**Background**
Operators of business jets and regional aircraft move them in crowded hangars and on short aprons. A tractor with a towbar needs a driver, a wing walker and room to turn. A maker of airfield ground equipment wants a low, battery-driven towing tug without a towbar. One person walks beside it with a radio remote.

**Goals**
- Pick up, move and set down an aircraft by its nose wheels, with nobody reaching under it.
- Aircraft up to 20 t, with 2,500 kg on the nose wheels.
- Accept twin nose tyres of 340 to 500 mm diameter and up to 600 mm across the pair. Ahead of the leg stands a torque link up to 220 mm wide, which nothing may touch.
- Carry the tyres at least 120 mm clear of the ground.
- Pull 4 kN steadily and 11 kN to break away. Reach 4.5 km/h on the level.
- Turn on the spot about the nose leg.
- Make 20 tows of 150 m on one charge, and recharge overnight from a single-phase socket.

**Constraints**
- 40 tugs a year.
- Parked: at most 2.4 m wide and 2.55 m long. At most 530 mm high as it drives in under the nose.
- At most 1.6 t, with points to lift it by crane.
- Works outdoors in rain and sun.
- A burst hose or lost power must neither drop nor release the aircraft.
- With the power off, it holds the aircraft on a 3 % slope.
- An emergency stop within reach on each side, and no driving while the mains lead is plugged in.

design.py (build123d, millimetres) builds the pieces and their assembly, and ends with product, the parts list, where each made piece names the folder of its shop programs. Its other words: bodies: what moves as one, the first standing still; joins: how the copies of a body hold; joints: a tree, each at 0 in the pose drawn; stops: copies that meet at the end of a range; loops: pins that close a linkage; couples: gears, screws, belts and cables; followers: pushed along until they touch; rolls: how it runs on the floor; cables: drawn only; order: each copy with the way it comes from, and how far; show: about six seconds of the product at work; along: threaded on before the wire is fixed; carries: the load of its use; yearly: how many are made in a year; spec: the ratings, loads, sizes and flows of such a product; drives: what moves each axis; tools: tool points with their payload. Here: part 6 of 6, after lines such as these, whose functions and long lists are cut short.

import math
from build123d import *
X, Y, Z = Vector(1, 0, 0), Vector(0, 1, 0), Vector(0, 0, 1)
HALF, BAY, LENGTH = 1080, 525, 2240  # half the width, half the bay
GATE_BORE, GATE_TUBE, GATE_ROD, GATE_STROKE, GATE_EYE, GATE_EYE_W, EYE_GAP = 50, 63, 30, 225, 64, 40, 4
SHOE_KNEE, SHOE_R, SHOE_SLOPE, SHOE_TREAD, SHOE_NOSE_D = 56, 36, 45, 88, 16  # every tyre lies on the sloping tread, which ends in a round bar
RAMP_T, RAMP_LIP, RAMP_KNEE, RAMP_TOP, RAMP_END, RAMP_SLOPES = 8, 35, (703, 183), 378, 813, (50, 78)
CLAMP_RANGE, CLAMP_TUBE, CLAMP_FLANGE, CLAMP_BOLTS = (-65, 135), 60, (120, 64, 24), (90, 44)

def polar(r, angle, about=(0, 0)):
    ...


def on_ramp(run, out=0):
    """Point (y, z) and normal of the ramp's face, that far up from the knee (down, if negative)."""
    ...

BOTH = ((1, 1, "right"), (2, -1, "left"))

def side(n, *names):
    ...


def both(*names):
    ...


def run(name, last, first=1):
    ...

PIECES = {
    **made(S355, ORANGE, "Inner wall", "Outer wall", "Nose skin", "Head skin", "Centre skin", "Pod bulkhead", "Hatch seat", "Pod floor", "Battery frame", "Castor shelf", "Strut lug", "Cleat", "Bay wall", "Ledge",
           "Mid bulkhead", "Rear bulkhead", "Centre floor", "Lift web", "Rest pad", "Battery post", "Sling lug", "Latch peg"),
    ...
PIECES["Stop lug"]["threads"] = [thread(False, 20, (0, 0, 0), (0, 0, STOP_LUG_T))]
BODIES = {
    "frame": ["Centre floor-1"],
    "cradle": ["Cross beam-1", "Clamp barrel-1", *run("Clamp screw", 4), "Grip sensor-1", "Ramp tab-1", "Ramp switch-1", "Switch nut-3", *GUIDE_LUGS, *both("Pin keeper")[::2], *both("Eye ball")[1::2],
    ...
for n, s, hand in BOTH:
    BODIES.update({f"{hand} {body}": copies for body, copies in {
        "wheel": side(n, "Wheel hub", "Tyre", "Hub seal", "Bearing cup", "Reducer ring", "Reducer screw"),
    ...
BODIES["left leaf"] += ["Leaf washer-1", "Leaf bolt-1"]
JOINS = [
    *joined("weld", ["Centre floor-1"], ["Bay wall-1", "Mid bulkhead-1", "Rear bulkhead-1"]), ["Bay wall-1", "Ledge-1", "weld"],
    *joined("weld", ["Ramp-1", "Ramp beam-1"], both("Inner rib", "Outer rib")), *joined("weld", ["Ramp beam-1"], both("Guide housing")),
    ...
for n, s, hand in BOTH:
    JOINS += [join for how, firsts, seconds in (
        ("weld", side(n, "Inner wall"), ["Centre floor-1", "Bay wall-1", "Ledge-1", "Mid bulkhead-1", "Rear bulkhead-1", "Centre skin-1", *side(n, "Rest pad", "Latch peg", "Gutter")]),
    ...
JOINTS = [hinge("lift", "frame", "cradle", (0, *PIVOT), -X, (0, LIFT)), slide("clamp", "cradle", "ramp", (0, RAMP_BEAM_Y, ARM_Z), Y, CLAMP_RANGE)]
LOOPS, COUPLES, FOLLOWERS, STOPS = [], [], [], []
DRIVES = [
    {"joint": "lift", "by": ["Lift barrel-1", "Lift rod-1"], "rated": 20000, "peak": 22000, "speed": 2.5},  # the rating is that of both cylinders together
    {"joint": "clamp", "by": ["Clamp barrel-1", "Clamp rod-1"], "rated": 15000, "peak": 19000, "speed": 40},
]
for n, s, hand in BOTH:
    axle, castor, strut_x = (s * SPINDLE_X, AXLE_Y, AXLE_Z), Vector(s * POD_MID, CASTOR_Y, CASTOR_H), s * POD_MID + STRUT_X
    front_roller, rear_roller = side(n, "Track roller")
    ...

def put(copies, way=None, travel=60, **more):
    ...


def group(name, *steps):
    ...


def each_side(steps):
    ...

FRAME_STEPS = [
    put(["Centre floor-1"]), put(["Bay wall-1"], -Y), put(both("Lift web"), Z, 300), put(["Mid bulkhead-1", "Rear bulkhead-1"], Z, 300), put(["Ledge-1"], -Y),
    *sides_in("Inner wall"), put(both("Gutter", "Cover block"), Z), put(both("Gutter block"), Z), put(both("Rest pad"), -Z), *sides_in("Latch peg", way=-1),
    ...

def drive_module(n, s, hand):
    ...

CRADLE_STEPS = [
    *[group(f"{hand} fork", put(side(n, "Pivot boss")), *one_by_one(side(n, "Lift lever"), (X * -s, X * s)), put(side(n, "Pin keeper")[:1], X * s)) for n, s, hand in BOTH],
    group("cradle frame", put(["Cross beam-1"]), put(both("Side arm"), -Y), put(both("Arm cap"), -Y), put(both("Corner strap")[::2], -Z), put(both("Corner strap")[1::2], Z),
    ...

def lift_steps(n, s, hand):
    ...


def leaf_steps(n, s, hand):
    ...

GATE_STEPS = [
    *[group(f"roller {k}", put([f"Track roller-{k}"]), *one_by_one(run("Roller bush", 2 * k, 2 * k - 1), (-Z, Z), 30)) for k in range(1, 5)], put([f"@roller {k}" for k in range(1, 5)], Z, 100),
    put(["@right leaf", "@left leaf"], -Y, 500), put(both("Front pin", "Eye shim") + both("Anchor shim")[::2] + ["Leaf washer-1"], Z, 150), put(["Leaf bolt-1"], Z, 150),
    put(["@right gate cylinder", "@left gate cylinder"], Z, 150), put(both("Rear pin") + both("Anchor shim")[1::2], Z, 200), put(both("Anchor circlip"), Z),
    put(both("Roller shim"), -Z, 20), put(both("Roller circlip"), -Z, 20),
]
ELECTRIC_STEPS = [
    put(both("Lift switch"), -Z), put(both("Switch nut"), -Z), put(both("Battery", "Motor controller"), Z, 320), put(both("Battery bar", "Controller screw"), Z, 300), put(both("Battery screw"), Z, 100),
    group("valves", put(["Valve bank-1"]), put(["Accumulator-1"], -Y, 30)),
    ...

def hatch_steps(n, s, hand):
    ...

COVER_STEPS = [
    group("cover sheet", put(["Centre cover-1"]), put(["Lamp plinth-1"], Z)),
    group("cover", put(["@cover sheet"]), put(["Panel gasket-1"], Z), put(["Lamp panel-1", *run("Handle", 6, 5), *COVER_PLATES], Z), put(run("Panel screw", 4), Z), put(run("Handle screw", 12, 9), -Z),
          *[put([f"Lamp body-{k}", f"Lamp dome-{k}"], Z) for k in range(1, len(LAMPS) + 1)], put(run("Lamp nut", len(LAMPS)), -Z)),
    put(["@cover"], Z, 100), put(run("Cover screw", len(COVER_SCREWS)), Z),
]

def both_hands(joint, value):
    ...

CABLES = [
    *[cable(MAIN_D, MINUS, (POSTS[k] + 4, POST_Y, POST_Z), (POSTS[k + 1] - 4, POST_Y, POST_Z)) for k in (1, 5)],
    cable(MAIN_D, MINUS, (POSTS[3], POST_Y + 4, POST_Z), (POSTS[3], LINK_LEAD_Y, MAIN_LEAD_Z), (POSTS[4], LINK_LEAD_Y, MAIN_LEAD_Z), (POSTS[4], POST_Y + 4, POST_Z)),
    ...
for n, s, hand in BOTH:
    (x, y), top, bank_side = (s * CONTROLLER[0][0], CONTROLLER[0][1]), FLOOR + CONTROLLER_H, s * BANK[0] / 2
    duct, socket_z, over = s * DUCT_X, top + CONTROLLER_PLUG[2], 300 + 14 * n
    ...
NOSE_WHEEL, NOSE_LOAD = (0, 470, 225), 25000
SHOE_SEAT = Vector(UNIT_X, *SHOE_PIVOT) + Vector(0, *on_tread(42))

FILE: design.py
product = {
    "name": "Remote-controlled aircraft tug",
    "yearly": 40,
    "pieces": PIECES,
    "bodies": BODIES,
    "joins": JOINS,
    "joints": JOINTS,
    "loops": LOOPS,
    "couples": COUPLES,
    "followers": FOLLOWERS,
    "stops": STOPS,
    "drives": DRIVES,
    "tools": [{"on": "Ramp-1", "at": list(NOSE_WHEEL), "payload_kg": 2500}],
    "rolls": {"along": list(-Y), "wheels": [[f"{hand} {joint}", *side(n, tyre)] for n, _, hand in BOTH for joint, tyre in (("wheel", "Tyre"), ("castor", "Castor wheel"))]},
    "cables": CABLES,
    "carries": [{"on": ["Ramp-1", *both("Shoe")], "newtons": NOSE_LOAD}],
    "order": [group("frame", *FRAME_STEPS), put(["@frame"]), put(["Beacon base-1", "Beacon lens-1"], Z, 100), put(run("Beacon screw", 2), -Z, 250), *each_side(drive_module), *CRADLE_STEPS, *each_side(lift_steps), *each_side(leaf_steps), *GATE_STEPS,
              *ELECTRIC_STEPS, *each_side(hatch_steps), *COVER_STEPS],
    "show": [
        {"move": {**both_hands("gate", GATE_STROKE), "clamp": CLAMP_RANGE[1]}, "seconds": 1.2},
        {"move": {"roll": 700}, "seconds": 1},
        {"move": both_hands("gate", 0), "seconds": 1.2},
        {"move": {"clamp": -15, **both_hands("shoe", 0)}, "seconds": 0.6},
        {"move": {"lift": 12, **both_hands("hold-down", 60)}, "seconds": 1.2},
        {"move": {"roll": -300}, "light": True, "seconds": 1.2},
    ],
    "spec": {"size": [2 * HALF, 2300, 476], "grams": 1300000, "volts": 48,
             "loads": [{"on": "Shoe-1", "newtons": 9600, "way": [0, *polar(1, 270 - SHOE_SLOPE)], "at": list(SHOE_SEAT)},  # one tyre's share of the wedge
                       {"on": "Ramp-1", "newtons": 17700, "way": [0, *polar(1, RAMP_SLOPES[0] - 90)], "at": [0, *on_ramp(-140)[0]]}]},
}
